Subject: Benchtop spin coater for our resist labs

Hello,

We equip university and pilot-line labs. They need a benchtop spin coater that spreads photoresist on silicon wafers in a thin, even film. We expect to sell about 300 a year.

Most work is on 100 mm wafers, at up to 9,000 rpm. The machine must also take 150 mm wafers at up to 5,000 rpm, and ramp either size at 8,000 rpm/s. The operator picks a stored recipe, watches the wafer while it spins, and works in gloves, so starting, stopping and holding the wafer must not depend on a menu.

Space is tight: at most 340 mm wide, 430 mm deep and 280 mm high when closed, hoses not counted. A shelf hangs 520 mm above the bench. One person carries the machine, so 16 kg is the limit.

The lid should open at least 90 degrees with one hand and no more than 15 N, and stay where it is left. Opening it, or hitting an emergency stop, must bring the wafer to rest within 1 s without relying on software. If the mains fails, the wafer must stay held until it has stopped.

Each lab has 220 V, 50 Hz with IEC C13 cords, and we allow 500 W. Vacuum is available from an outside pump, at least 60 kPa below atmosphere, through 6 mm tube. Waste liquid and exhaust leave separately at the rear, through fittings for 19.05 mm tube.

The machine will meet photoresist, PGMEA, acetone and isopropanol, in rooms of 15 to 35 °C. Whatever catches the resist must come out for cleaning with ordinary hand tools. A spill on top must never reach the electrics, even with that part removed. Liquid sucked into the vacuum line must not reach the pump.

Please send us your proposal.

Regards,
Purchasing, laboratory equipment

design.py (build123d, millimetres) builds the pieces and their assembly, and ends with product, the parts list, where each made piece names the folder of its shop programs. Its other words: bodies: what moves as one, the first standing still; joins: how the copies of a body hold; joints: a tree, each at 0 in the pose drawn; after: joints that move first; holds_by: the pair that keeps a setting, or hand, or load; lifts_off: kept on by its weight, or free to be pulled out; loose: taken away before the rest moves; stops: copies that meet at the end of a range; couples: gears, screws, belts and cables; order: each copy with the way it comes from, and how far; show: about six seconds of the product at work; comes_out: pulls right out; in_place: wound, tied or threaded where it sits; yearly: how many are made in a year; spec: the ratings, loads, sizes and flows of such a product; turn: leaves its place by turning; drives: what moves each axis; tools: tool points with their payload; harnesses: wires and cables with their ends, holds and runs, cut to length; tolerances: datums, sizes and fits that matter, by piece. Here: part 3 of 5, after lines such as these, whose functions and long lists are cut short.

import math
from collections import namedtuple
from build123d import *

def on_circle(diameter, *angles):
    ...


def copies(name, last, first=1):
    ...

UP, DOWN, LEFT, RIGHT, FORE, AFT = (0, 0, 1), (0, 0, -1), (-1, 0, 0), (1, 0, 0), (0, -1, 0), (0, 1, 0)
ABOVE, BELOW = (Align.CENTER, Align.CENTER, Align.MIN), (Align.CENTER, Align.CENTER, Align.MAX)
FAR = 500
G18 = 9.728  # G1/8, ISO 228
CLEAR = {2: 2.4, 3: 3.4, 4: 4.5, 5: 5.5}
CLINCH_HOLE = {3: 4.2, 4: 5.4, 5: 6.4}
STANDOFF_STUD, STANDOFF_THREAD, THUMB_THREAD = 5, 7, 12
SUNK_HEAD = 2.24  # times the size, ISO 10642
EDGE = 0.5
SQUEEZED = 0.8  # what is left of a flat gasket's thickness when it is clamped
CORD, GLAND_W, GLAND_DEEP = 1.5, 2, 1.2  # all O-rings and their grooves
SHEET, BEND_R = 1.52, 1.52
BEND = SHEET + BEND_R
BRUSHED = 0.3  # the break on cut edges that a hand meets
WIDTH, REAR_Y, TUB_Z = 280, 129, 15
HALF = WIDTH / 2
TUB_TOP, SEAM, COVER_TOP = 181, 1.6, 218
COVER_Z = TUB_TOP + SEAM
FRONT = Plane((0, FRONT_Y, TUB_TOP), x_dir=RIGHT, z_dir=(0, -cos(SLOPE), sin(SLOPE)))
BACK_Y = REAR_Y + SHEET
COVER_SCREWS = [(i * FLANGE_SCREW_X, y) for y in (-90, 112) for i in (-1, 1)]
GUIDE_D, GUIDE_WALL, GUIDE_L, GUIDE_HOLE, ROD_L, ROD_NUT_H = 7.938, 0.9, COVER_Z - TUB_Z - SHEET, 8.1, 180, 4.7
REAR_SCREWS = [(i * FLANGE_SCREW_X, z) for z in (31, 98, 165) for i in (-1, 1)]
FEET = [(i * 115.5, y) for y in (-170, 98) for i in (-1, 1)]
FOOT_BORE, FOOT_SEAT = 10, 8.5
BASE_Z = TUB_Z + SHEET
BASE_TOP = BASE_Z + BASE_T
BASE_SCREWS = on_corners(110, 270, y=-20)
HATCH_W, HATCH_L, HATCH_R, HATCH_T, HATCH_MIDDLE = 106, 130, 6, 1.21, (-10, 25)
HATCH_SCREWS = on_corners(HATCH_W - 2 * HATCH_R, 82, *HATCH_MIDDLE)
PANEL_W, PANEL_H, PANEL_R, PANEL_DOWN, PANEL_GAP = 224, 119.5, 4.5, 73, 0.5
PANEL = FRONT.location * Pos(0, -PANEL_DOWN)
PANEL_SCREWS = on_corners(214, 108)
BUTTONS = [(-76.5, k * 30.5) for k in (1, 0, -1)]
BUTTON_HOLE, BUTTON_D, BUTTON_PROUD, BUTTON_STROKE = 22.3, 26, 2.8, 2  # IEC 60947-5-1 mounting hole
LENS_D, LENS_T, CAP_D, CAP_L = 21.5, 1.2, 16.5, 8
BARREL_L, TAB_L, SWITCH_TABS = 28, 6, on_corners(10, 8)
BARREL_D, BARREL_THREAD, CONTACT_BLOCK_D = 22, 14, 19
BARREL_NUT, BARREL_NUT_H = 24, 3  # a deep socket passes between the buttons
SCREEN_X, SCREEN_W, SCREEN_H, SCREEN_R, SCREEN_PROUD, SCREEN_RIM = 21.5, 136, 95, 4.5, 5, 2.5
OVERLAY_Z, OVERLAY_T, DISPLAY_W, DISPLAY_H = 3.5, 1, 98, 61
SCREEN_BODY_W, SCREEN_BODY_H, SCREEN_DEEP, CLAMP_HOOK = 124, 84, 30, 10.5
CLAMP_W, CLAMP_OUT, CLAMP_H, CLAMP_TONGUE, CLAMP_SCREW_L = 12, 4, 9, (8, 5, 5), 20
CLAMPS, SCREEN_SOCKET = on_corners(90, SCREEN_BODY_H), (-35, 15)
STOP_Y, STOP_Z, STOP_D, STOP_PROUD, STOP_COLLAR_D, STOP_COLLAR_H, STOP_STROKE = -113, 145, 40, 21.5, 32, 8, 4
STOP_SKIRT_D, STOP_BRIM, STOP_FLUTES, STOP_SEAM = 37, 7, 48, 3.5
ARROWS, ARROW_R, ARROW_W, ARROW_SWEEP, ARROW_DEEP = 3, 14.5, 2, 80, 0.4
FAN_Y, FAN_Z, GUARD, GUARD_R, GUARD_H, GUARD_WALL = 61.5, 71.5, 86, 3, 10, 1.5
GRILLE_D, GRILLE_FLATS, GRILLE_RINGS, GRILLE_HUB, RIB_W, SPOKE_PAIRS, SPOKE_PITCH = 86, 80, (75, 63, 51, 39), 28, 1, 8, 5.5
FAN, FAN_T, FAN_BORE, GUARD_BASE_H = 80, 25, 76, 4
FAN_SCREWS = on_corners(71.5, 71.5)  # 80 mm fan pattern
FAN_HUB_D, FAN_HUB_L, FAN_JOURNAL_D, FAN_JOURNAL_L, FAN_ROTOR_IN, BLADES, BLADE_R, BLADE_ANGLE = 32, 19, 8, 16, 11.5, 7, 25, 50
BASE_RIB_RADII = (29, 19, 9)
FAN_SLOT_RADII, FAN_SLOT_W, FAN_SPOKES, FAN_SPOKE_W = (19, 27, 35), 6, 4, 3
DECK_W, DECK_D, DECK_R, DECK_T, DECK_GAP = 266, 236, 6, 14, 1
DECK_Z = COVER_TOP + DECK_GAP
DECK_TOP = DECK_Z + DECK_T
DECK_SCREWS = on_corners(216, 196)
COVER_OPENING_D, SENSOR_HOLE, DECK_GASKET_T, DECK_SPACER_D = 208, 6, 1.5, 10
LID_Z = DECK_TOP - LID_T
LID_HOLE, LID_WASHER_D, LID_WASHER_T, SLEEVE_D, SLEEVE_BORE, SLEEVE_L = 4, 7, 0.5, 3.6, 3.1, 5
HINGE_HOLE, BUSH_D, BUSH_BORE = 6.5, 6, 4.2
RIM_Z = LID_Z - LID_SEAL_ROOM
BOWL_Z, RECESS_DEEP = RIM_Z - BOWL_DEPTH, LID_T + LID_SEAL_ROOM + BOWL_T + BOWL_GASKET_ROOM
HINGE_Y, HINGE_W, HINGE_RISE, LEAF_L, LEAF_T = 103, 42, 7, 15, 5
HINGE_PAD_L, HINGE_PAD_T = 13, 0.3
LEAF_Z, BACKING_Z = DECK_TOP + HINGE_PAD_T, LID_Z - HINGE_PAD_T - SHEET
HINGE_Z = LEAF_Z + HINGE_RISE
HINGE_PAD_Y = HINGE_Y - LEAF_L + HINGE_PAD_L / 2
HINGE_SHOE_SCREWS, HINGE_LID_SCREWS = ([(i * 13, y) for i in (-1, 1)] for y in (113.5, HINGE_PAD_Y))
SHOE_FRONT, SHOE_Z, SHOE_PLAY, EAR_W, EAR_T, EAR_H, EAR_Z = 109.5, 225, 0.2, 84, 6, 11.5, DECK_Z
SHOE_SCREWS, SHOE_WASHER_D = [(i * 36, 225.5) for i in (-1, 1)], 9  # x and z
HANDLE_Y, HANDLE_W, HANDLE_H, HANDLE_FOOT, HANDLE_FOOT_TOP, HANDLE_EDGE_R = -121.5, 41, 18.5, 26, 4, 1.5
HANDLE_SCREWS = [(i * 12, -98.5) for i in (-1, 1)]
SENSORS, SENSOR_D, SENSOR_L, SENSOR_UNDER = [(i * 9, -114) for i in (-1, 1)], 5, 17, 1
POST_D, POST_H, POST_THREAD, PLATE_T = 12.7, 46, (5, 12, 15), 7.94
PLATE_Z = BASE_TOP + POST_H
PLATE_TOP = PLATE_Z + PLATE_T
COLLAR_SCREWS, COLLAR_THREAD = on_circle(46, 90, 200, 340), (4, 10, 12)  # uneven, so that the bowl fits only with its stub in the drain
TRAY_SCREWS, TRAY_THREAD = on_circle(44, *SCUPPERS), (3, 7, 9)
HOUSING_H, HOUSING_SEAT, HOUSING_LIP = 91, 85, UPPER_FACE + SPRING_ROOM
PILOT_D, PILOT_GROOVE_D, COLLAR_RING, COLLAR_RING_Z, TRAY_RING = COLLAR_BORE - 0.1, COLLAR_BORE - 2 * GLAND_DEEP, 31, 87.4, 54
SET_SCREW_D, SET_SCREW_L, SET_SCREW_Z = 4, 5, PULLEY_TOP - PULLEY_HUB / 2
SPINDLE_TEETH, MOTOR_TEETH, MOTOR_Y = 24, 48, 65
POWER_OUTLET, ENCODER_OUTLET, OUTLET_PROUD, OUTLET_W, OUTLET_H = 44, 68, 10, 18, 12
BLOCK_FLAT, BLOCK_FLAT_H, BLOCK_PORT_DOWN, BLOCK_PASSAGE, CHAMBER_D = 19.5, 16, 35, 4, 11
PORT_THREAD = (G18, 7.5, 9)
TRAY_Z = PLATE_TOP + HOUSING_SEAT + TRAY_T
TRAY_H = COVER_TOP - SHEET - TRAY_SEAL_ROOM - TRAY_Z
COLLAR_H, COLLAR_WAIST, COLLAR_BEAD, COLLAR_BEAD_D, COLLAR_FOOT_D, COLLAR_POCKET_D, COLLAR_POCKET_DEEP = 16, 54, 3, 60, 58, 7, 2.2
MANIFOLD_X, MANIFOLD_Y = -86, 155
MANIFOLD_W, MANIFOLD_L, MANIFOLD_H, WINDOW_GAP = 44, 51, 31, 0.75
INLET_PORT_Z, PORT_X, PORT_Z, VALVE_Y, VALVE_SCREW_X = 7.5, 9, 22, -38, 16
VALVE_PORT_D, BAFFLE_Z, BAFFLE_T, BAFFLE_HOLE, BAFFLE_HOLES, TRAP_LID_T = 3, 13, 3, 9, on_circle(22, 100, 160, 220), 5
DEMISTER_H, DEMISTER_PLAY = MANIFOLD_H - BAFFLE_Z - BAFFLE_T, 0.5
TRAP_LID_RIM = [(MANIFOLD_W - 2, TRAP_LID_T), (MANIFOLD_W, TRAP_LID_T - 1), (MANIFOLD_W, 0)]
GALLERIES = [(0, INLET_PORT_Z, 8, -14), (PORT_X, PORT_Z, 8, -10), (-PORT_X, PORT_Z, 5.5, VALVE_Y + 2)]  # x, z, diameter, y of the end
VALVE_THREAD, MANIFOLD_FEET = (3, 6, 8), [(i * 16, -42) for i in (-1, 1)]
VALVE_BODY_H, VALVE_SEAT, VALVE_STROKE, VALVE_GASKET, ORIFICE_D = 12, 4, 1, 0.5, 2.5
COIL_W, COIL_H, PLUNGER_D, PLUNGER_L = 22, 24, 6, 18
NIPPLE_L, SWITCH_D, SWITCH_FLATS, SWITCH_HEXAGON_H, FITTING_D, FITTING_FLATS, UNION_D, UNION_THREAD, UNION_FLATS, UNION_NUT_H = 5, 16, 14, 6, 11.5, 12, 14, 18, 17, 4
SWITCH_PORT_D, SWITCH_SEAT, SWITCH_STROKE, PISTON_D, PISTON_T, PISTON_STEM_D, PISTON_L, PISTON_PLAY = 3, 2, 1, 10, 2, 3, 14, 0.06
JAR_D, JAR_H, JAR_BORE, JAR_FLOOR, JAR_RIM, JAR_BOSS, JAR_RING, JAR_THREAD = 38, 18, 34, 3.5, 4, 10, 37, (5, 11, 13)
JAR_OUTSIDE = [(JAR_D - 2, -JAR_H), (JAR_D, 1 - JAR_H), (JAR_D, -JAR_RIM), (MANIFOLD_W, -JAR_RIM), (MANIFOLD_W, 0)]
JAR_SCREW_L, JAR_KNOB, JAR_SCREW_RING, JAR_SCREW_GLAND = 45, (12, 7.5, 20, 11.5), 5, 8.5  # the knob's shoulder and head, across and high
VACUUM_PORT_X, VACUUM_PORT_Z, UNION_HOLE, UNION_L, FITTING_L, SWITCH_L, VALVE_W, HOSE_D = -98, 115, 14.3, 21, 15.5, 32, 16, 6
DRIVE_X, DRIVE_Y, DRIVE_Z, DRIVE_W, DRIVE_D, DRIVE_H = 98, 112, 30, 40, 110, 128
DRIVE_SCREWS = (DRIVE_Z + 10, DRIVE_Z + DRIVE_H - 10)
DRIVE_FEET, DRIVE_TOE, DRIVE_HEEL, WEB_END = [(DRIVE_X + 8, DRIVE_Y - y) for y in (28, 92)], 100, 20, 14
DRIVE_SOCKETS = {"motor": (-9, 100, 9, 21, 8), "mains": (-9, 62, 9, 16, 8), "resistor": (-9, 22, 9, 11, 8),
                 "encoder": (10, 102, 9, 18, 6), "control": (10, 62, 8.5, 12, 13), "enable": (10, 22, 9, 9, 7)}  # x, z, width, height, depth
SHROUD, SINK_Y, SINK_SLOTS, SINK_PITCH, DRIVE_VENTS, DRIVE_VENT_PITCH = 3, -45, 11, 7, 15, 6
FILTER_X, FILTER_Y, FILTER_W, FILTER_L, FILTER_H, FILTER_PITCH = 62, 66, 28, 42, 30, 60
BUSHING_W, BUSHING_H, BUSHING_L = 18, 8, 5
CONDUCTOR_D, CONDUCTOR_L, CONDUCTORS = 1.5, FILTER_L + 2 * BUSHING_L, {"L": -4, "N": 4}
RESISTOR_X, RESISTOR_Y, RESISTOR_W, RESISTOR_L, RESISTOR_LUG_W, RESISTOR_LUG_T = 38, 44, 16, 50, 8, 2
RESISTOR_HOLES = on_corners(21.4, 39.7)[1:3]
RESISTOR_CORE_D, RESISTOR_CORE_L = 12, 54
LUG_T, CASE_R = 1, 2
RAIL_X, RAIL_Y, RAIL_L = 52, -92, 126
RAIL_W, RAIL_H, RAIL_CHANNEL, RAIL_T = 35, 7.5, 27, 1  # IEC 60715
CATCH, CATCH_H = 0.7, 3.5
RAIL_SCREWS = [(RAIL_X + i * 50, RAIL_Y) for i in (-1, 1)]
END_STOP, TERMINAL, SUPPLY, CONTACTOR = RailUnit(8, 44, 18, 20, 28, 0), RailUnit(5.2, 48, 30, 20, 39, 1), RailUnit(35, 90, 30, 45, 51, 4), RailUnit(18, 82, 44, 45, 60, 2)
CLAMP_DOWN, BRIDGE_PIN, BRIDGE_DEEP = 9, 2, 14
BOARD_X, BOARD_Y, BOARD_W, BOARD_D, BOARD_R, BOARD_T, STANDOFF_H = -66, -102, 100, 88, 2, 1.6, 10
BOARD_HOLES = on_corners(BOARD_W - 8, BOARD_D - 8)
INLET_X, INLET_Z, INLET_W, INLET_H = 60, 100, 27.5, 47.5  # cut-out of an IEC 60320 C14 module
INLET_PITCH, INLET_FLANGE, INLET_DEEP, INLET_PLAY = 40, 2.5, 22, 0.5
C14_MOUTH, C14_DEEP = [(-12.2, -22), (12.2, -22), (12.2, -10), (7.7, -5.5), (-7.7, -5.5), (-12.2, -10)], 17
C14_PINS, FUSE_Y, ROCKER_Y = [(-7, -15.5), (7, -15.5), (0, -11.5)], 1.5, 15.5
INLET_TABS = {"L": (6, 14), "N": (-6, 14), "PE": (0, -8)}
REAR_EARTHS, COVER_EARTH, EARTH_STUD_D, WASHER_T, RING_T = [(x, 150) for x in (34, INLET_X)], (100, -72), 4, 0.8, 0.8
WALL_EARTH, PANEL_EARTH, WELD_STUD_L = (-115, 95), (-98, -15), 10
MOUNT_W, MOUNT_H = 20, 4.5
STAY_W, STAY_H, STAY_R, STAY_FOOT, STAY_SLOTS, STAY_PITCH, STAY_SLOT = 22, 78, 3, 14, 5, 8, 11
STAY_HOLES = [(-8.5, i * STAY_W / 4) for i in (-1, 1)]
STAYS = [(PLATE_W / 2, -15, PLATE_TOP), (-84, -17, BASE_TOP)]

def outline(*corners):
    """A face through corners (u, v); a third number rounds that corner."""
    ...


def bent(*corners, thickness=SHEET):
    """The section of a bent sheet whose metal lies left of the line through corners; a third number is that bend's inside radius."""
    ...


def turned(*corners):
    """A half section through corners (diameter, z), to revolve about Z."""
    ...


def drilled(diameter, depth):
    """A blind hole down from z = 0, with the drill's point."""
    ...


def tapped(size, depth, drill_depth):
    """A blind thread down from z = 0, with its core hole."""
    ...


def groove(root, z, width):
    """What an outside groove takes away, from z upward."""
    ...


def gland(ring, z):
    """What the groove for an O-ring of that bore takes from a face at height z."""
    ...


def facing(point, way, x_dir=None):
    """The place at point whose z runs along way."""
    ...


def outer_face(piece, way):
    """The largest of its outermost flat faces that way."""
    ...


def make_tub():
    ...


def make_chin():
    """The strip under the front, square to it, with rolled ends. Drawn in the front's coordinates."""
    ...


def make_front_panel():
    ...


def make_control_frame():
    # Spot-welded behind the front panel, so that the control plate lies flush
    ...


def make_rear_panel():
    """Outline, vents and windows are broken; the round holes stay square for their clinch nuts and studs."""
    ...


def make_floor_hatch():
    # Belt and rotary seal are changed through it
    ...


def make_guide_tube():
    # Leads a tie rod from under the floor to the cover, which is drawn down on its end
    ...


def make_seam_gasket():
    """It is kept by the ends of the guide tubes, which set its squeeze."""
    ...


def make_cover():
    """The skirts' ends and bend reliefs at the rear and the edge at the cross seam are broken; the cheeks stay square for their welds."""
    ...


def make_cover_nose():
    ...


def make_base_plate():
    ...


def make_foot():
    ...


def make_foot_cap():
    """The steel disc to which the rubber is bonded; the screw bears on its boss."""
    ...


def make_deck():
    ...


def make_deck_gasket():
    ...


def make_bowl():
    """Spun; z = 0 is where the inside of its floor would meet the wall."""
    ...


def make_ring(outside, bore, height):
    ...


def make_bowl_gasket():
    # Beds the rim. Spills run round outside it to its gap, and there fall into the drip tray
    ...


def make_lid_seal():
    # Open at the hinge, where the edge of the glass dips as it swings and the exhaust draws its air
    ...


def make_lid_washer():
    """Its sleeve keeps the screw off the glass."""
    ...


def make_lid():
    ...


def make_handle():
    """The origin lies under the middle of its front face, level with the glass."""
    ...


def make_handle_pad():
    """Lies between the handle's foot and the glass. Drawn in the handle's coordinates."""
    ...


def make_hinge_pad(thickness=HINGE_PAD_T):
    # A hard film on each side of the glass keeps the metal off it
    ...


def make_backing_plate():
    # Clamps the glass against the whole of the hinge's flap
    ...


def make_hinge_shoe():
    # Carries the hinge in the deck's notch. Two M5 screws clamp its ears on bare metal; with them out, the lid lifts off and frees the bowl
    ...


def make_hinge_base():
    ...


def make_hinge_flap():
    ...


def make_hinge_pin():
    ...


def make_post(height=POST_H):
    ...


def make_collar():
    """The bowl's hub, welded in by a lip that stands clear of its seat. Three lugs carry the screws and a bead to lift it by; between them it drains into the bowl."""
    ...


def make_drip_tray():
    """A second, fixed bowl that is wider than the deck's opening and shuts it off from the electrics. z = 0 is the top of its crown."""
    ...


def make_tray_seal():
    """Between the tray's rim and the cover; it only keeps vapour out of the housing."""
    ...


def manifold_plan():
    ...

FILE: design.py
def make_manifold():
    """Reaches out through the rear panel. The chuck's air enters level, under a baffle, and drops its liquid into the jar; it leaves through the demister above, past switch and valve."""
    with BuildPart() as block:
        extrude(manifold_plan(), MANIFOLD_H)
        for z, height in ((0, BAFFLE_Z), (BAFFLE_Z + BAFFLE_T, DEMISTER_H)):
            with BuildSketch(Plane.XY.offset(z)):
                Circle(JAR_BORE / 2)
                Circle(JAR_BOSS / 2, mode=Mode.SUBTRACT)
            extrude(amount=height, mode=Mode.SUBTRACT)
        with Locations(*BAFFLE_HOLES):
            Hole(BAFFLE_HOLE / 2)
        Hole(CLEAR[5] / 2)
        add(gland(JAR_RING, MANIFOLD_H), mode=Mode.SUBTRACT)
        for x, z, diameter, y in GALLERIES:
            with Locations(facing((x, -MANIFOLD_L, z), FORE)):
                add(tapped(*PORT_THREAD), mode=Mode.SUBTRACT)
                add(drilled(diameter, MANIFOLD_L + y), mode=Mode.SUBTRACT)
        with Locations(*[(i * PORT_X, VALVE_Y, MANIFOLD_H) for i in (-1, 1)]):
            add(drilled(VALVE_PORT_D, MANIFOLD_H - PORT_Z), mode=Mode.SUBTRACT)
        with Locations(*[(i * VALVE_SCREW_X, VALVE_Y, MANIFOLD_H) for i in (-1, 1)]):
            add(tapped(*VALVE_THREAD), mode=Mode.SUBTRACT)
        with Locations(*[facing((x, y, 0), DOWN) for x, y in MANIFOLD_FEET]):
            add(tapped(*POST_THREAD), mode=Mode.SUBTRACT)
    return block.part


def make_trap_lid():
    """The jar's screw holds it too; the demister lifts out from under it."""
    with BuildPart() as lid:
        revolve(turned((0, TRAP_LID_T), *TRAP_LID_RIM, (0, 0)), Axis.Z)
        with Locations((0, 0, TRAP_LID_T)):
            CounterBoreHole(CLEAR[5] / 2, JAR_SCREW_GLAND / 2, GLAND_DEEP)
    return lid.part


def make_demister():
    return make_ring(JAR_BORE - DEMISTER_PLAY, JAR_BOSS + DEMISTER_PLAY, DEMISTER_H)


def make_trap_jar():
    """The lowest point of the vacuum line, outside the housing; its level shows through the wall. z = 0 is its mouth."""
    with BuildPart() as jar:
        revolve(turned((0, -JAR_H), *JAR_OUTSIDE, (0, 0)), Axis.Z)
        with BuildSketch():
            Circle(JAR_BORE / 2)
            Circle(JAR_BOSS / 2, mode=Mode.SUBTRACT)
        extrude(amount=JAR_FLOOR - JAR_H, mode=Mode.SUBTRACT)
        add(gland(JAR_RING, 0), mode=Mode.SUBTRACT)
        add(tapped(*JAR_THREAD), mode=Mode.SUBTRACT)
    return jar.part


def make_valve_body():
    """Without current the plunger shuts the vent in the coil's core, and the wafer stays held; with current it shuts the pump's seat and vents the chuck."""
    near, far, roof = PORT_X - VALVE_PORT_D / 2, PORT_X + VALVE_PORT_D / 2, VALVE_SEAT + VALVE_PORT_D
    with BuildPart() as valve:
        Box(MANIFOLD_W, VALVE_W, VALVE_BODY_H, align=ABOVE)
        with BuildSketch(Plane.XY.offset(VALVE_BODY_H)):
            RectangleRounded(COIL_W, VALVE_W, 3)
        extrude(amount=COIL_H)
        with Locations((-VALVE_SCREW_X, 0), (VALVE_SCREW_X, 0)):
            Hole(CLEAR[3] / 2)
        with BuildSketch(Plane.XZ):
            add(outline((-far, 0), (-near, 0), (-near, 0.8), (1.3, 0.8), (1.3, 3.2), (-far, 3.2)))
            add(outline((near, 0), (far, 0), (far, roof), (0, roof), (0, VALVE_SEAT), (near, VALVE_SEAT)))
        extrude(amount=VALVE_PORT_D / 2, both=True, mode=Mode.SUBTRACT)
        with Locations((0, 0, 1)):
            Cylinder(ORIFICE_D / 2, FAR, align=ABOVE, mode=Mode.SUBTRACT)
        with Locations((0, 0, VALVE_SEAT)):
            Cylinder(5, 4, align=ABOVE, mode=Mode.SUBTRACT)
            Cylinder(PLUNGER_D / 2 + 0.05, PLUNGER_L + VALVE_STROKE, align=ABOVE, mode=Mode.SUBTRACT)
    return valve.part


def make_valve_plunger():
    with BuildPart() as plunger:
        Cylinder(PLUNGER_D / 2, PLUNGER_L, align=ABOVE)
        with Locations(*on_circle(PLUNGER_D, 90, 270)):  # vent flutes
            Cylinder(0.8, PLUNGER_L, align=ABOVE, mode=Mode.SUBTRACT)
    return plunger.part


def make_valve_gasket():
    with BuildPart() as gasket:
        with BuildSketch():
            Rectangle(MANIFOLD_W, VALVE_W)
            with Locations(*[(i * x, 0) for x in (PORT_X, VALVE_SCREW_X) for i in (-1, 1)]):
                Circle(CLEAR[3] / 2, mode=Mode.SUBTRACT)
        extrude(amount=VALVE_GASKET)
    return gasket.part


def make_vacuum_switch():
    with BuildPart() as switch:
        Cylinder(G18 / 2, NIPPLE_L, align=BELOW)
        with BuildSketch():
            RegularPolygon(SWITCH_FLATS / 2, 6, major_radius=False)
        extrude(amount=SWITCH_HEXAGON_H)
        with Locations((0, 0, SWITCH_HEXAGON_H)):
            Cylinder(SWITCH_D / 2, SWITCH_L - SWITCH_HEXAGON_H, align=ABOVE)
        with Locations((0, 0, SWITCH_SEAT)):
            Cylinder(SWITCH_PORT_D / 2, NIPPLE_L + SWITCH_SEAT, align=BELOW, mode=Mode.SUBTRACT)
            Cylinder(PISTON_D / 2, PISTON_T + SWITCH_STROKE, align=ABOVE, mode=Mode.SUBTRACT)
            Cylinder(PISTON_STEM_D / 2, PISTON_L + SWITCH_STROKE, align=ABOVE, mode=Mode.SUBTRACT)
    return switch.part


def make_switch_piston():
    """The vacuum draws it towards the port, and its stem lets the contact close."""
    with BuildPart() as piston:
        Cylinder((PISTON_D - PISTON_PLAY) / 2, PISTON_T, align=ABOVE)
        Cylinder((PISTON_STEM_D - PISTON_PLAY) / 2, PISTON_L, align=ABOVE)
    return piston.part


def make_push_in_fitting():
    with BuildPart() as fitting:
        revolve(turned((0, -NIPPLE_L), (G18, -NIPPLE_L), (G18, 0), (FITTING_D, 0), (FITTING_D, 13), (9, 13), (9, 14), (FITTING_D, 14), (FITTING_D, FITTING_L), (0, FITTING_L)), Axis.Z)
        with BuildSketch():
            RegularPolygon(FITTING_FLATS / 2, 6, major_radius=False)
        extrude(amount=7)
        with Locations((0, 0, FITTING_L)):
            CounterBoreHole(2, HOSE_D / 2, 13)
    return fitting.part


def make_vacuum_port():
    """A bulkhead union for 6 mm tube."""
    with BuildPart() as union:
        revolve(turned((HOSE_D, -UNION_L), (FITTING_D, -UNION_L), (FITTING_D, -UNION_THREAD), (UNION_D, -UNION_THREAD), (UNION_D, 0), (FITTING_D, 0), (FITTING_D, 8),
                       (HOSE_D, 8), (HOSE_D, -5), (4, -5), (4, -8), (HOSE_D, -8)), Axis.Z)
        with BuildSketch():
            RegularPolygon(UNION_FLATS / 2, 6, major_radius=False)
            Circle(HOSE_D / 2, mode=Mode.SUBTRACT)
        extrude(amount=5)
    return union.part


# ---------------------------------------------------------------- Controls and fan

def make_control_plate():
    with BuildPart() as plate:
        with BuildSketch():
            RectangleRounded(PANEL_W, PANEL_H, PANEL_R)
            with Locations(*PANEL_SCREWS):
                Circle(CLEAR[3] / 2, mode=Mode.SUBTRACT)
            with Locations(*BUTTONS):
                Circle(BUTTON_HOLE / 2, mode=Mode.SUBTRACT)
            with Locations((SCREEN_X, 0)):
                Rectangle(SCREEN_BODY_W + 0.6, SCREEN_BODY_H + 0.6, mode=Mode.SUBTRACT)
        extrude(amount=-SHEET)
        chamfer(outer_face(plate, UP).outer_wire().edges(), BRUSHED)
    return plate.part


def make_screen():
    with BuildPart() as screen:
        with BuildSketch():
            RectangleRounded(SCREEN_W, SCREEN_H, SCREEN_R)
        extrude(amount=SCREEN_PROUD)
        fillet(screen.edges().group_by(Axis.Z)[-1], SCREEN_RIM / 2)
        with BuildSketch(Plane.XY.offset(OVERLAY_Z)):
            RectangleRounded(SCREEN_W - 2 * SCREEN_RIM, SCREEN_H - 2 * SCREEN_RIM, SCREEN_R - SCREEN_RIM)
        extrude(amount=SCREEN_PROUD, mode=Mode.SUBTRACT)
        Box(SCREEN_BODY_W, SCREEN_BODY_H, SCREEN_DEEP, align=BELOW)
        with Locations((*SCREEN_SOCKET, -SCREEN_DEEP - SHROUD)):  # socket for supply and RS-485
            Box(19, 10, SHROUD, align=ABOVE)
            Box(16.4, 7.5, 7, align=ABOVE, mode=Mode.SUBTRACT)
        with Locations(*[(x, y, -SHEET - CLAMP_HOOK) for x, y in CLAMPS]):
            Box(*CLAMP_TONGUE, mode=Mode.SUBTRACT)
    return screen.part


def make_screen_overlay():
    """The front foil, which fills the bezel's rim."""
    with BuildPart() as overlay:
        with BuildSketch():
            RectangleRounded(SCREEN_W - 2 * SCREEN_RIM, SCREEN_H - 2 * SCREEN_RIM, SCREEN_R - SCREEN_RIM)
            Rectangle(DISPLAY_W, DISPLAY_H, mode=Mode.SUBTRACT)
        extrude(amount=OVERLAY_T)
    return overlay.part


def make_screen_glass():
    with BuildPart() as glass:
        Box(DISPLAY_W, DISPLAY_H, 0.7, align=ABOVE)
    return glass.part


def make_screen_clamp():
    # Hooks on the screen's side; its screw bears on the back of the control plate
    with BuildPart() as clamp:
        with Locations((0, 0, -CLAMP_HOOK)):
            Box(*CLAMP_TONGUE)
        with Locations((0, CLAMP_OUT, -CLAMP_HOOK)):
            Box(CLAMP_W, 2 * CLAMP_OUT, CLAMP_H)
            Hole(1.5)
    return clamp.part


def make_switch_barrel():
    # M22 x 1 barrel and contact block
    with BuildPart() as barrel:
        Cylinder(BARREL_D / 2, BARREL_THREAD, align=BELOW)
        Cylinder(CONTACT_BLOCK_D / 2, BARREL_L, align=BELOW)
        with Locations(*[(x, y, -BARREL_L) for x, y in SWITCH_TABS]):
            Box(2.8, 0.5, TAB_L, align=BELOW)
    return barrel.part


def make_button_body():
    with BuildPart() as body:
        add(make_switch_barrel())
        revolve(turned((0, 0), (BUTTON_D, 0), (BUTTON_D, 0.8), (BUTTON_D - 3, BUTTON_PROUD), (0, BUTTON_PROUD)), Axis.Z)
        with Locations((0, 0, BUTTON_PROUD)):
            CounterBoreHole(CAP_D / 2 + 0.05, LENS_D / 2, LENS_T, CAP_L + BUTTON_STROKE)
    return body.part


def make_button_cap():
    with BuildPart() as cap:
        Cylinder(CAP_D / 2, CAP_L, align=BELOW)
        chamfer(cap.edges().sort_by(Axis.Z)[-1], 0.5)
    return cap.part


def make_stop_body():
    with BuildPart() as body:
        add(make_switch_barrel())
        revolve(turned((0, 0), (STOP_COLLAR_D, 0, 0.8), (STOP_COLLAR_D, STOP_COLLAR_H), (0, STOP_COLLAR_H)), Axis.Z)
        add(groove(STOP_COLLAR_D - 2 * EDGE, STOP_SEAM, EDGE), mode=Mode.SUBTRACT)
        with Locations((0, 0, -STOP_STROKE - 5)):
            Cylinder(6.05, FAR, align=ABOVE, mode=Mode.SUBTRACT)
    return body.part

def make_stop_head():
    """A mushroom with a fluted skirt; the arrows moulded into its face show the way to twist it free."""
    bore, ceiling, brim = STOP_COLLAR_D + 0.6, STOP_COLLAR_H + STOP_STROKE, STOP_PROUD - STOP_BRIM
    barb = ARROW_SWEEP / 5 - ARROW_SWEEP / 2
    with BuildSketch() as arrow:
        Circle(ARROW_R + ARROW_W / 2)
        Circle(ARROW_R - ARROW_W / 2, mode=Mode.SUBTRACT)
        add(outline((0, 0), *on_circle(STOP_D, barb - 1, ARROW_SWEEP / 2)), mode=Mode.INTERSECT)
        add(outline(*on_circle(2 * (ARROW_R - ARROW_W), barb), *on_circle(2 * ARROW_R, -ARROW_SWEEP / 2), *on_circle(2 * (ARROW_R + ARROW_W), barb)))
    with BuildPart() as head:
        revolve(turned((0, -4), (12, -4), (12, ceiling), (bore, ceiling), (bore, STOP_COLLAR_H), (STOP_SKIRT_D, STOP_COLLAR_H), (STOP_SKIRT_D, brim),
                       (STOP_D, brim + 2, 1.5), (STOP_D, STOP_PROUD, 2.5), (0, STOP_PROUD)), Axis.Z)
        with BuildSketch(Plane.XY.offset(STOP_COLLAR_H)):
            with PolarLocations(STOP_SKIRT_D / 2 + 0.6, STOP_FLUTES):
                Circle(0.9)
        extrude(amount=brim - STOP_COLLAR_H - EDGE, mode=Mode.SUBTRACT)
        with BuildSketch(Plane.XY.offset(STOP_PROUD)):
            with PolarLocations(0, ARROWS):
                add(arrow.sketch)
        extrude(amount=-ARROW_DEEP, mode=Mode.SUBTRACT)
    return head.part


def guard_inside():
    return RectangleRounded(GUARD - 2 * GUARD_WALL, GUARD - 2 * GUARD_WALL, GUARD_R - GUARD_WALL, mode=Mode.PRIVATE)


def make_fan_guard():
    with BuildPart() as guard:
        with BuildSketch():
            RectangleRounded(GUARD, GUARD, GUARD_R)
        extrude(amount=GUARD_H)
        fillet(guard.edges().group_by(Axis.Z)[-1], 0.8)
        with BuildSketch():
            add(guard_inside())
        extrude(amount=GUARD_H - GUARD_WALL, mode=Mode.SUBTRACT)
        with BuildSketch():
            Circle(GRILLE_D / 2)
            Rectangle(GRILLE_FLATS, GRILLE_FLATS, mode=Mode.INTERSECT)
        extrude(amount=GUARD_H, mode=Mode.SUBTRACT)
        with BuildSketch(Plane.XY.offset(GUARD_H)):
            for diameter in GRILLE_RINGS:
                Circle((diameter + RIB_W) / 2)
                Circle((diameter - RIB_W) / 2, mode=Mode.SUBTRACT)
            Circle(GRILLE_HUB / 2)
            with PolarLocations((GRILLE_D + GRILLE_HUB) / 4, SPOKE_PAIRS), GridLocations(0, SPOKE_PITCH, 1, 2):
                Rectangle((GRILLE_D - GRILLE_HUB) / 2 + 2, RIB_W)
            Rectangle(GRILLE_FLATS, GRILLE_FLATS, mode=Mode.INTERSECT)
        extrude(amount=-GUARD_WALL)
    return guard.part


def make_guard_base():
    with BuildPart() as base:
        with BuildSketch():
            add(guard_inside())
            Circle(FAN_BORE / 2, mode=Mode.SUBTRACT)
            for radius in BASE_RIB_RADII:
                Circle(radius + 0.7)
                Circle(radius - 0.7, mode=Mode.SUBTRACT)
            for angle in (0, 90):
                Rectangle(FAN, 1.5, rotation=angle)
        extrude(amount=GUARD_BASE_H)
        with Locations(*[(x, y, GUARD_BASE_H) for x, y in FAN_SCREWS]):
            CounterSinkHole(CLEAR[4] / 2, SUNK_HEAD * 4 / 2, counter_sink_angle=90)
    return base.part


def make_filter_pad():
    with BuildPart() as pad:
        with BuildSketch():
            add(guard_inside())
        extrude(amount=GUARD_H - GUARD_BASE_H - GUARD_WALL)
    return pad.part


def make_fan_frame():
    with BuildPart() as frame:
        with BuildSketch():
            RectangleRounded(FAN, FAN, 4)
            Circle(FAN_BORE / 2, mode=Mode.SUBTRACT)
            with Locations(*FAN_SCREWS):
                Circle(CLEAR[4] / 2, mode=Mode.SUBTRACT)
        extrude(amount=-FAN_T)
        with BuildSketch(Plane.XY.offset(-FAN_T)):
            Circle(FAN_HUB_D / 2)
            for angle in (0, 90):
                Rectangle(FAN - 2, FAN_SPOKE_W, rotation=angle)
        extrude(amount=3)
        with Locations((0, 0, -FAN_T)):
            Cylinder(FAN_JOURNAL_D / 2, FAN_JOURNAL_L, align=ABOVE)
    return frame.part


def make_fan_plate():
    # Carries the nuts of the fan's screws, and keeps wires and hoses from the rotor
    with BuildPart() as plate:
        with BuildSketch():
            RectangleRounded(GUARD, GUARD, GUARD_R)
            for radius in FAN_SLOT_RADII:
                start = math.degrees(math.asin((FAN_SPOKE_W + FAN_SLOT_W) / 2 / radius))
                arc = Edge.make_circle(radius, start_angle=start, end_angle=360 / FAN_SPOKES - start)
                with PolarLocations(0, FAN_SPOKES):
                    SlotArc(arc, FAN_SLOT_W, mode=Mode.SUBTRACT)
            with Locations(*FAN_SCREWS):
                Circle(CLINCH_HOLE[4] / 2, mode=Mode.SUBTRACT)
        extrude(amount=SHEET)
    return plate.part


def make_fan_rotor():
    with BuildPart() as rotor:
        with Locations((0, 0, -FAN_ROTOR_IN)):
            Cylinder(FAN_HUB_D / 2, FAN_HUB_L)
            with PolarLocations(BLADE_R, BLADES):
                Box(22, 18, 1, rotation=(BLADE_ANGLE, 0, 0))
        with Locations((0, 0, -FAN_T)):
            Cylinder(FAN_JOURNAL_D / 2 + 0.05, FAN_JOURNAL_L, align=ABOVE, mode=Mode.SUBTRACT)
    return rotor.part


# ---------------------------------------------------------------- Electrics

def make_controller_board():
    with BuildPart() as board:
        with BuildSketch():
            RectangleRounded(BOARD_W, BOARD_D, BOARD_R)
            with Locations(*BOARD_HOLES):
                Circle(1.6, mode=Mode.SUBTRACT)
        extrude(amount=BOARD_T)
    return board.part


def make_drive_bracket():
    """A web with a foot and a back folded from it. The origin lies on the base plate, under the middle of the drive's back."""
    side, low, top = DRIVE_W / 2 + BEND, DRIVE_Z - BASE_TOP, DRIVE_Z + DRIVE_H - BASE_TOP
    with BuildPart() as bracket:
        with BuildSketch(Plane.YZ.offset(side)):
            add(outline((-DRIVE_TOE, BEND), (-DRIVE_HEEL, BEND), (-DRIVE_HEEL, low), (-BEND_R, low), (-BEND_R, top), (-WEB_END, top), (-DRIVE_TOE, WEB_END)))
        extrude(amount=-SHEET)
        with BuildSketch(Plane.XZ.offset(DRIVE_HEEL)):
            add(bent((-DRIVE_W / 4, 0), (side, 0), (side, low)))
        extrude(amount=DRIVE_TOE - DRIVE_HEEL)
        with BuildSketch(Plane.XY.offset(low)):
            add(bent((side, -WEB_END), (side, SHEET), (-DRIVE_W / 2, SHEET)))
        extrude(amount=DRIVE_H)
        with Locations(*[facing((0, SHEET, z - BASE_TOP), AFT) for z in DRIVE_SCREWS], *[(x - DRIVE_X, y - DRIVE_Y, SHEET) for x, y in DRIVE_FEET]):
            Hole(CLEAR[4] / 2, SHEET)
    return bracket.part


def make_servo_drive():
    """The origin is the middle of its lower rear edge; the sockets face -y."""
    with BuildPart() as drive:
        Box(DRIVE_W, DRIVE_D, DRIVE_H, align=(Align.CENTER, Align.MAX, Align.MIN))
        with Locations((DRIVE_W / 2, SINK_Y, 0)), GridLocations(0, SINK_PITCH, 1, SINK_SLOTS):
            Box(20, 5, DRIVE_H, align=ABOVE, mode=Mode.SUBTRACT)
        with Locations((-6, -DRIVE_D / 2, DRIVE_H)), GridLocations(0, DRIVE_VENT_PITCH, 1, DRIVE_VENTS):
            Box(20, 2.5, 4, mode=Mode.SUBTRACT)
        with Locations((0, -DRIVE_D, DRIVE_H - 8)):  # status display
            Box(30, 2, 9, mode=Mode.SUBTRACT)
        for x, z, width, height, depth in DRIVE_SOCKETS.values():
            with Locations(facing((x, -DRIVE_D - SHROUD, z), FORE)):
                Box(width + 2, height + 2, SHROUD, align=BELOW)
                Box(width, height, depth, align=BELOW, mode=Mode.SUBTRACT)
        with Locations(*[facing((0, 0, z - DRIVE_Z), AFT) for z in DRIVE_SCREWS]):
            Hole(2, 8)
    return drive.part


def make_filter_can():
    with BuildPart() as case:
        Box(FILTER_W, FILTER_L, FILTER_H, align=ABOVE)
        fillet(case.edges().filter_by(Axis.Y).group_by(Axis.Z)[-1], CASE_R)
        add(filter_hollow(), mode=Mode.SUBTRACT)
        with BuildSketch():
            SlotCenterToCenter(FILTER_PITCH, 10, rotation=90)
            with GridLocations(0, FILTER_PITCH, 1, 2):
                Circle(CLEAR[4] / 2, mode=Mode.SUBTRACT)
        extrude(amount=LUG_T)
    return case.part


def filter_hollow():
    with BuildPart() as hollow:
        with Locations((0, 0, FILTER_H / 2)):
            Box(FILTER_W - 2 * LUG_T, FILTER_L - 2 * LUG_T, FILTER_H - 2 * LUG_T)
        fillet(hollow.edges().filter_by(Axis.Y).group_by(Axis.Z)[-1], CASE_R - LUG_T)
        with BuildSketch(Plane.XZ), Locations((0, FILTER_H / 2)):
            SlotOverall(BUSHING_W, BUSHING_H)
        extrude(amount=CONDUCTOR_L / 2, both=True)
    return hollow.part


def make_filter_core():
    """Choke and capacitors, potted; its two bushings insulate the leads where they leave the can."""
    with BuildPart() as core:
        add(filter_hollow())
        with Locations(*[(x, 0, FILTER_H / 2) for x in CONDUCTORS.values()]):
            add(make_filter_conductor(), mode=Mode.SUBTRACT)
    return core.part


def make_filter_conductor():
    with BuildPart() as conductor:
        with BuildSketch(Plane.XZ):
            Circle(CONDUCTOR_D / 2)
        extrude(amount=CONDUCTOR_L / 2, both=True)
    return conductor.part


def make_resistor_housing():
    with BuildPart() as case:
        Box(RESISTOR_W, RESISTOR_L, RESISTOR_W, align=ABOVE)
        fillet(case.edges().filter_by(Axis.Y).group_by(Axis.Z)[-1], CASE_R)
        with BuildSketch():
            for x, y in RESISTOR_HOLES:
                SlotCenterPoint((0.75 * x, y), (x, y), RESISTOR_LUG_W)
            with Locations(*RESISTOR_HOLES):
                Circle(CLEAR[3] / 2, mode=Mode.SUBTRACT)
        extrude(amount=RESISTOR_LUG_T)
        add(make_resistor_core(), mode=Mode.SUBTRACT)
    return case.part


def make_resistor_core():
    """The winding on its ceramic rod, in the moulding that insulates it from the housing."""
    with BuildPart() as core:
        with BuildSketch(Plane.XZ), Locations((0, RESISTOR_W / 2)):
            Circle(RESISTOR_CORE_D / 2)
        extrude(amount=RESISTOR_CORE_L / 2, both=True)
    return core.part


def make_rail():
    lip, wall, top = RAIL_W / 2, RAIL_CHANNEL / 2, RAIL_H - RAIL_T
    with BuildPart() as rail:
        with BuildSketch(Plane.YZ):
            add(bent((-lip, top), (-wall, top, 0.3), (-wall, 0, 0.3), (wall, 0, 0.3), (wall, top, 0.3), (lip, top), thickness=RAIL_T))
        extrude(amount=RAIL_L / 2, both=True)
        with Locations(*[(x - RAIL_X, 0, RAIL_T) for x, _ in RAIL_SCREWS]):
            Hole(CLEAR[4] / 2)
    return rail.part


def pole_x(unit, pole):
    return (pole - (unit.poles + 1) / 2) * unit.width / unit.poles


def make_rail_unit(unit):
    """A stepped case that hooks under the rail's lips, with screw clamps on both shoulders; z = 0 is the top of the rail."""
    lip, end, step = RAIL_W / 2, unit.length / 2, unit.crown / 2
    with BuildPart() as case:
        with BuildSketch(Plane.YZ):
            half = [(lip, 0), (lip, -RAIL_T), (lip - CATCH, -RAIL_T), (lip, -CATCH_H), (end, -CATCH_H), (end, unit.shoulder), (step, unit.shoulder), (step, unit.height)]
            add(outline(*half, *((-u, v) for u, v in reversed(half))))
        extrude(amount=unit.width / 2, both=True)
        for x in [pole_x(unit, pole + 1) for pole in range(unit.poles)]:
            for way in (FORE, AFT):
                with Locations((x, way[1] * (end - 6), unit.shoulder), facing((x, way[1] * end, unit.shoulder - CLAMP_DOWN), way)):
                    Hole(1.8, 4)
    return case.part


def make_terminal():
    with BuildPart() as terminal:
        add(make_rail_unit(TERMINAL))
        with Locations((0, 0, TERMINAL.height)):
            Hole(BRIDGE_PIN / 2, BRIDGE_DEEP + 1)
    return terminal.part


def make_terminal_bridge():
    with BuildPart() as bridge:
        Box(2 * TERMINAL.width - 1, 3.5, 3, align=ABOVE)
        with GridLocations(TERMINAL.width, 0, 2, 1):
            Cylinder(BRIDGE_PIN / 2, BRIDGE_DEEP, align=BELOW)
    return bridge.part


def make_contactor():
    """The coil's clamps lie a step above those of the mains."""
    with BuildPart() as contactor:
        add(make_rail_unit(CONTACTOR))
        for x in (pole_x(CONTACTOR, 1), pole_x(CONTACTOR, 2)):
            with Locations((x, 6 - CONTACTOR.crown / 2, CONTACTOR.height), facing((x, -CONTACTOR.crown / 2, CONTACTOR.height - CLAMP_DOWN), FORE)):
                Hole(1.8, 4)
    return contactor.part


def make_cable_stay():
    """A ladder to tie cables and hoses to. The origin is the middle of its heel."""
    with BuildPart() as stay:
        with BuildSketch(Plane.XZ):
            add(bent((-STAY_FOOT, 0), (0, 0), (0, STAY_H)))
        extrude(amount=STAY_W / 2, both=True)
        fillet(stay.edges().filter_by(Axis.X).group_by(Axis.Z)[-1] + stay.edges().filter_by(Axis.Z).group_by(Axis.X)[0], STAY_R)
        with Locations(*[(x, y, SHEET) for x, y in STAY_HOLES]):
            Hole(CLEAR[4] / 2, SHEET)
        with BuildSketch(Plane.YZ):
            with Locations((0, (POWER_OUTLET + ENCODER_OUTLET) / 2)), GridLocations(0, STAY_PITCH, 1, STAY_SLOTS):
                SlotOverall(STAY_SLOT, STAY_PITCH / 2)
        extrude(amount=-SHEET, mode=Mode.SUBTRACT)
    return stay.part


def make_tie_mount():
    with BuildPart() as mount:
        with BuildSketch():
            RectangleRounded(MOUNT_W, MOUNT_W, 2)
        extrude(amount=1.5)
        Box(9, 9, MOUNT_H, align=ABOVE)
        with BuildSketch(Plane.XY.offset(1.5)):
            for angle in (0, 90):
                Rectangle(MOUNT_W, 4, rotation=angle)
        extrude(amount=1.8, mode=Mode.SUBTRACT)
    return mount.part


def make_mains_inlet():
    """Switch, fuse drawer and IEC 60320 C14 socket in one flanged case."""
    with BuildPart() as inlet:
        with BuildSketch():
            RectangleRounded(INLET_W + 3.5, INLET_H + 3.5, 2)
            SlotCenterToCenter(INLET_PITCH, 10)
            with GridLocations(INLET_PITCH, 0, 2, 1):
                Circle(CLEAR[3] / 2, mode=Mode.SUBTRACT)
        extrude(amount=INLET_FLANGE)
        Box(INLET_W - INLET_PLAY, INLET_H - INLET_PLAY, INLET_DEEP, align=BELOW)
        with Locations(*[(x, y, -INLET_DEEP) for x, y in INLET_TABS.values()]):
            Box(4.8, 0.8, 8, align=BELOW)
        with BuildSketch(Plane.XY.offset(INLET_FLANGE)):
            add(outline(*C14_MOUTH))
        extrude(amount=-C14_DEEP, mode=Mode.SUBTRACT)
        with Locations(*[(x, y, INLET_FLANGE - C14_DEEP) for x, y in C14_PINS]):
            Box(2, 4, 14, align=ABOVE)
        with Locations((0, FUSE_Y, INLET_FLANGE)):
            Box(24, 9, 1, align=ABOVE)
        with Locations((0, ROCKER_Y, INLET_FLANGE)):
            Box(17, 11, 5, rotation=(0, 10, 0))
    return inlet.part


# ---------------------------------------------------------------- Standard parts

def make_screw(size, length, head, top, key):
    """head: its half section, from the shank to the axis."""
    with BuildPart() as screw:
        revolve(turned((0, -length), (0.8 * size, -length), (size, 0.1 * size - length), *head), Axis.Z)
        with BuildSketch(Plane.XY.offset(top)):
            RegularPolygon(key / 2, 6, major_radius=False)
        extrude(amount=-0.4 * size, mode=Mode.SUBTRACT)
    return screw.part


def make_cap_screw(size, length):
    head, key = {2: (3.8, 1.5), 3: (5.5, 2.5), 4: (7, 3), 5: (8.5, 4)}[size]
    return make_screw(size, length, [(size, 0), (head, 0), (head, size, size / 10), (0, size)], size, key)


def make_button_screw(size, length):
    head, top, key = 1.9 * size, 0.55 * size, {3: 2, 4: 2.5, 5: 3}[size]
    return make_screw(size, length, [(size, 0), (head, 0), (head, 0.15 * top), (0.65 * head, top, 0.5 * size), (0, top)], top, key)


def make_sunk_screw(size, length):
    return make_screw(size, length, [(size, (1 - SUNK_HEAD) * size / 2), (SUNK_HEAD * size, 0), (0, 0)], 0, {3: 2, 4: 2.5, 5: 3}[size])


def make_set_screw(size, length):
    return make_screw(size, length, [(size, 0), (0, 0)], 0, size / 2)


def make_thumb_screw(size, length, shoulder, neck, head, top):
    with BuildPart() as screw:
        revolve(turned((0, -length), (0.8 * size, -length), (size, 0.1 * size - length), (size, 0), (shoulder, 0), (shoulder, neck), (0, neck)), Axis.Z)
        with BuildSketch(Plane.XY.offset(neck)):
            Circle(head / 2)
            with PolarLocations(head / 2, 2 * head):
                Circle(0.4, mode=Mode.SUBTRACT)
        extrude(amount=top - neck)
    return screw.part


def make_rod(size, length):
    with BuildPart() as rod:
        Cylinder(size / 2, length, align=BELOW)
        chamfer(rod.edges().sort_by(Axis.Z)[0], EDGE)
    return rod.part


def make_nut(size, flats, height):
    with BuildPart() as nut:
        with BuildSketch():
            RegularPolygon(flats / 2, 6, major_radius=False)
        extrude(amount=height)
        Hole(size / 2)
    return nut.part


def make_clinch_nut(size):
    body, height = {3: (6.3, 1.5), 4: (7.9, 2), 5: (8.7, 2)}[size]
    with BuildPart() as nut:
        revolve(turned((size, -0.9), (CLINCH_HOLE[size], -0.9), (CLINCH_HOLE[size], 0), (body, 0), (body, height), (size, height)), Axis.Z)
    return nut.part


def make_pin(diameter, length):
    with BuildPart() as pin:
        Cylinder(diameter / 2, length, align=ABOVE)
        chamfer(pin.edges().sort_by(Axis.Z)[-1], 0.2)
    return pin.part


def make_o_ring(bore):
    with BuildPart() as ring:
        Torus((bore + CORD) / 2, CORD / 2)
    return ring.part


def make_standoff(height):
    with BuildPart() as standoff:
        with BuildSketch():
            RegularPolygon(2.75, 6, major_radius=False)
        extrude(amount=height)
        Cylinder(1.5, STANDOFF_STUD, align=BELOW)
        with Locations((0, 0, height)):
            Hole(1.5, STANDOFF_THREAD)
    return standoff.part


# ---------------------------------------------------------------- Places

FAN_AT = facing((-HALF, FAN_Y, FAN_Z), LEFT)
FAN_PLATE_AT = FAN_AT * facing((0, 0, -SHEET - FAN_T), DOWN)
STOP_AT = facing((-HALF, STOP_Y, STOP_Z), LEFT)
SCREEN_AT = PANEL * Pos(SCREEN_X, 0)
CLAMPS_AT = [SCREEN_AT * Pos(x, y, -SHEET) * Rot(0, 0, 180 * (y < 0)) for x, y in CLAMPS]
BUTTONS_AT = [PANEL * Pos(x, y) for x, y in BUTTONS]
HINGE_AT = Pos(0, HINGE_Y, HINGE_Z)
SPINDLE_AT = Pos(0, 0, PLATE_TOP)
MOTOR_AT = Pos(0, MOTOR_Y, PLATE_TOP)
MANIFOLD_AT = Pos(MANIFOLD_X, MANIFOLD_Y, BASE_TOP)
VALVE_AT = MANIFOLD_AT * Pos(0, VALVE_Y, MANIFOLD_H + SQUEEZED * VALVE_GASKET)
BOARD_AT = Pos(BOARD_X, BOARD_Y, BASE_TOP + STANDOFF_H)
DRIVE_AT, FILTER_AT, RESISTOR_AT = Pos(DRIVE_X, DRIVE_Y, DRIVE_Z), Pos(FILTER_X, FILTER_Y, BASE_TOP), Pos(RESISTOR_X, RESISTOR_Y, BASE_TOP)
INLET_AT = facing((INLET_X, BACK_Y, INLET_Z), AFT, LEFT)
SENSORS_AT = [Pos(x, y, DECK_TOP - SENSOR_UNDER) for x, y in SENSORS]
TRAP_INLET_AT, SWITCH_AT, NON_RETURN_AT = (MANIFOLD_AT * facing((x, -MANIFOLD_L, z), FORE) for x, z, *_ in GALLERIES)
UNION_AT = facing((VACUUM_PORT_X, BACK_Y, VACUUM_PORT_Z), AFT)
FITTINGS_AT = [facing((-BLOCK_FLAT, 0, PLATE_Z - BLOCK_PORT_DOWN), LEFT), TRAP_INLET_AT]
RAIL_ROW = {"End stop-1": END_STOP, "Power supply-1": SUPPLY, "End stop-3": END_STOP, **dict.fromkeys(copies("Terminal", 4), TERMINAL), "Contactor-1": CONTACTOR,
            **dict.fromkeys(copies("Earth terminal", 2), TERMINAL), "End stop-2": END_STOP}
RAIL_WIDTHS = [unit.width for unit in RAIL_ROW.values()]
RAIL_AT = {name: Pos(RAIL_X - sum(RAIL_WIDTHS) / 2 + sum(RAIL_WIDTHS[:k]) + RAIL_WIDTHS[k] / 2, RAIL_Y, BASE_TOP + RAIL_H) for k, name in enumerate(RAIL_ROW)}
EARTHS_AT = [*(facing((x, BACK_Y, z), FORE) for x, z in REAR_EARTHS), facing((*COVER_EARTH, COVER_TOP), DOWN),
             facing((HALF, *WALL_EARTH), LEFT), facing((-HALF, *WALL_EARTH), RIGHT), PANEL * facing((*PANEL_EARTH, 0), DOWN)]
EARTH_STUDS = copies("Earth stud", 3) + copies("Weld stud", 3)
MOUNTS_AT = [Pos(FILTER_X, -4, BASE_TOP), FILTER_AT * Pos(0, -8, FILTER_H), RAIL_AT["Power supply-1"] * Pos(7, 0, SUPPLY.height),
             facing((SHEET - HALF, -18, 88), RIGHT), facing((-48, -116, COVER_TOP - SHEET), DOWN)]
STAYS_AT = [Pos(*place) for place in STAYS]

if __name__ == "__main__":
    foot, foot_cap, post, standoff = make_foot(), make_foot_cap(), make_post(), make_standoff(STANDOFF_H)
    clinch_m3, clinch_m4, nut_m4, panel_nut = make_clinch_nut(3), make_clinch_nut(4), make_nut(4, 7, 3.2), make_nut(BARREL_D, BARREL_NUT, BARREL_NUT_H)
    button_m3x6, button_m3x8 = make_button_screw(3, 6), make_button_screw(3, 8)
    button_m4x6, button_m4x8, button_m4x10 = make_button_screw(4, 6), make_button_screw(4, 8), make_button_screw(4, 10)
    button_body, button_cap, lens = make_button_body(), make_button_cap(), make_ring(LENS_D, CAP_D + 0.1, LENS_T)
    fitting, set_screw, clamp = make_push_in_fitting(), make_set_screw(SET_SCREW_D, SET_SCREW_L), make_screen_clamp()
    terminal, end_stop, mount, lock_washer = make_terminal(), make_rail_unit(END_STOP), make_tie_mount(), make_ring(8, 4.3, WASHER_T)
    assembly = Compound(children=[
        Pos() * make_tub(),  # Tub-1
        FRONT.location * make_chin(),  # Chin-1
        Pos() * make_front_panel(),  # Front panel-1
        PANEL * Pos(0, 0, -SHEET) * make_control_frame(),  # Control frame-1
        *[PANEL * facing((x, y, -2 * SHEET), DOWN) * clinch_m3 for x, y in PANEL_SCREWS],  # Frame nut
        *[facing((x, REAR_Y - SHEET, z), FORE) * clinch_m4 for x, z in REAR_SCREWS],  # Flange nut
        Pos() * make_rear_panel(),  # Rear panel-1
        *[facing((x, BACK_Y, z), AFT) * button_m4x8 for x, z in REAR_SCREWS],  # Rear screw
        Pos(0, 0, BASE_Z) * make_base_plate(),  # Base plate-1
        *[facing((x, y, TUB_Z), DOWN) * button_m4x8 for x, y in BASE_SCREWS],  # Base screw
        Pos(0, 0, TUB_Z - HATCH_T) * make_floor_hatch(),  # Floor hatch-1
        *[facing((x, y, TUB_Z - HATCH_T), DOWN) * button_m4x8 for x, y in HATCH_SCREWS],  # Hatch screw
        *[Pos(x, y) * foot for x, y in FEET],  # Foot
        *[Pos(x, y) * foot_cap for x, y in FEET],  # Foot cap
        *[facing((x, y, FOOT_SEAT), DOWN) * make_cap_screw(4, 14) for x, y in FEET],  # Foot screw
        Pos(0, 0, TUB_TOP) * make_seam_gasket(),  # Seam gasket-1
        *[Pos(x, y, BASE_Z) * make_guide_tube() for x, y in COVER_SCREWS],  # Guide tube
        Pos() * make_cover(),  # Cover-1
        Pos() * make_cover_nose(),  # Cover nose-1
        *[Pos(x, y, COVER_Z + SHEET) * make_clinch_nut(5) for x, y in COVER_SCREWS],  # Cover nut
        *[facing((x, y, TUB_Z - ROD_NUT_H), DOWN) * make_rod(5, ROD_L) for x, y in COVER_SCREWS],  # Tie rod
        *[facing((x, y, TUB_Z), DOWN) * make_nut(5, 8, ROD_NUT_H) for x, y in COVER_SCREWS],  # Rod nut
        Pos(0, 0, COVER_TOP) * make_deck_gasket(),  # Deck gasket-1
        *[Pos(x, y, COVER_TOP) * make_ring(DECK_SPACER_D, 5.3, DECK_GAP) for x, y in DECK_SCREWS],  # Deck spacer
        Pos(0, 0, DECK_Z) * make_deck(),  # Deck-1
        *[facing((x, y, COVER_TOP - SHEET), DOWN) * lock_washer for x, y in DECK_SCREWS],  # Deck washer
        *[facing((x, y, COVER_TOP - SHEET - WASHER_T), DOWN) * button_m4x10 for x, y in DECK_SCREWS],  # Deck screw
        Pos(0, 0, DECK_TOP - RECESS_DEEP) * make_bowl_gasket(),  # Bowl gasket-1
        Pos(0, 0, BOWL_Z) * make_bowl(),  # Bowl-1
        Pos(0, 0, RIM_Z) * make_lid_seal(),  # Lid seal-1
        Pos(0, 0, TRAY_Z) * make_collar(),  # Collar-1
        SPINDLE_AT * Pos(0, 0, COLLAR_RING_Z) * make_o_ring(COLLAR_RING),  # Collar O-ring-1
        *[Pos(x, y, TRAY_Z + COLLAR_H) * make_sunk_screw(4, 25) for x, y in COLLAR_SCREWS],  # Collar screw
        Pos(0, 0, TRAY_Z) * make_drip_tray(),  # Drip tray-1
        Pos(0, 0, TRAY_Z + TRAY_H) * make_tray_seal(),  # Tray seal-1
        SPINDLE_AT * Pos(0, 0, HOUSING_SEAT - GLAND_DEEP / 2) * make_o_ring(TRAY_RING),  # Tray O-ring-1
        *[Pos(x, y, TRAY_Z) * button_m3x6 for x, y in TRAY_SCREWS],  # Tray screw
        Pos(0, 0, LID_Z) * make_lid(),  # Lid-1
        *[Pos(0, HINGE_PAD_Y, z) * make_hinge_pad() for z in (DECK_TOP, LID_Z - HINGE_PAD_T)],  # Hinge pad
        Pos(0, HINGE_PAD_Y, BACKING_Z) * make_backing_plate(),  # Backing plate-1
        *[Pos(x, y, LID_Z) * make_ring(BUSH_D, BUSH_BORE, SLEEVE_L) for x, y in HINGE_LID_SCREWS],  # Lid bush
        Pos() * make_hinge_shoe(),  # Hinge shoe-1
        *[facing((x, DECK_D / 2 + EAR_T, z), AFT) * make_ring(SHOE_WASHER_D, 5.3, WASHER_T) for x, z in SHOE_SCREWS],  # Shoe washer
        *[facing((x, DECK_D / 2 + EAR_T + WASHER_T, z), AFT) * make_button_screw(5, 16) for x, z in SHOE_SCREWS],  # Shoe screw
        HINGE_AT * make_hinge_base(),  # Hinge base-1
        HINGE_AT * make_hinge_flap(),  # Hinge flap-1
        HINGE_AT * facing((0, 0, 0), LEFT) * make_hinge_pin(),  # Hinge pin-1
        *[Pos(x, y, LEAF_Z + LEAF_T) * make_sunk_screw(3, 12) for x, y in HINGE_SHOE_SCREWS],  # Hinge screw
        *[facing((x, y, LID_Z), DOWN) * make_lid_washer() for x, y in HANDLE_SCREWS],  # Lid washer
        *[facing((x, y, LID_Z - LID_WASHER_T), DOWN) * make_button_screw(3, 10) for x, y in HANDLE_SCREWS],  # Handle screw
        *[facing((x, y, BACKING_Z), DOWN) * make_button_screw(4, 12) for x, y in HINGE_LID_SCREWS],  # Lid screw
        Pos(0, HANDLE_Y, DECK_TOP) * make_handle_pad(),  # Handle pad-1

        Pos(0, HANDLE_Y, DECK_TOP) * make_handle(),  # Handle-1
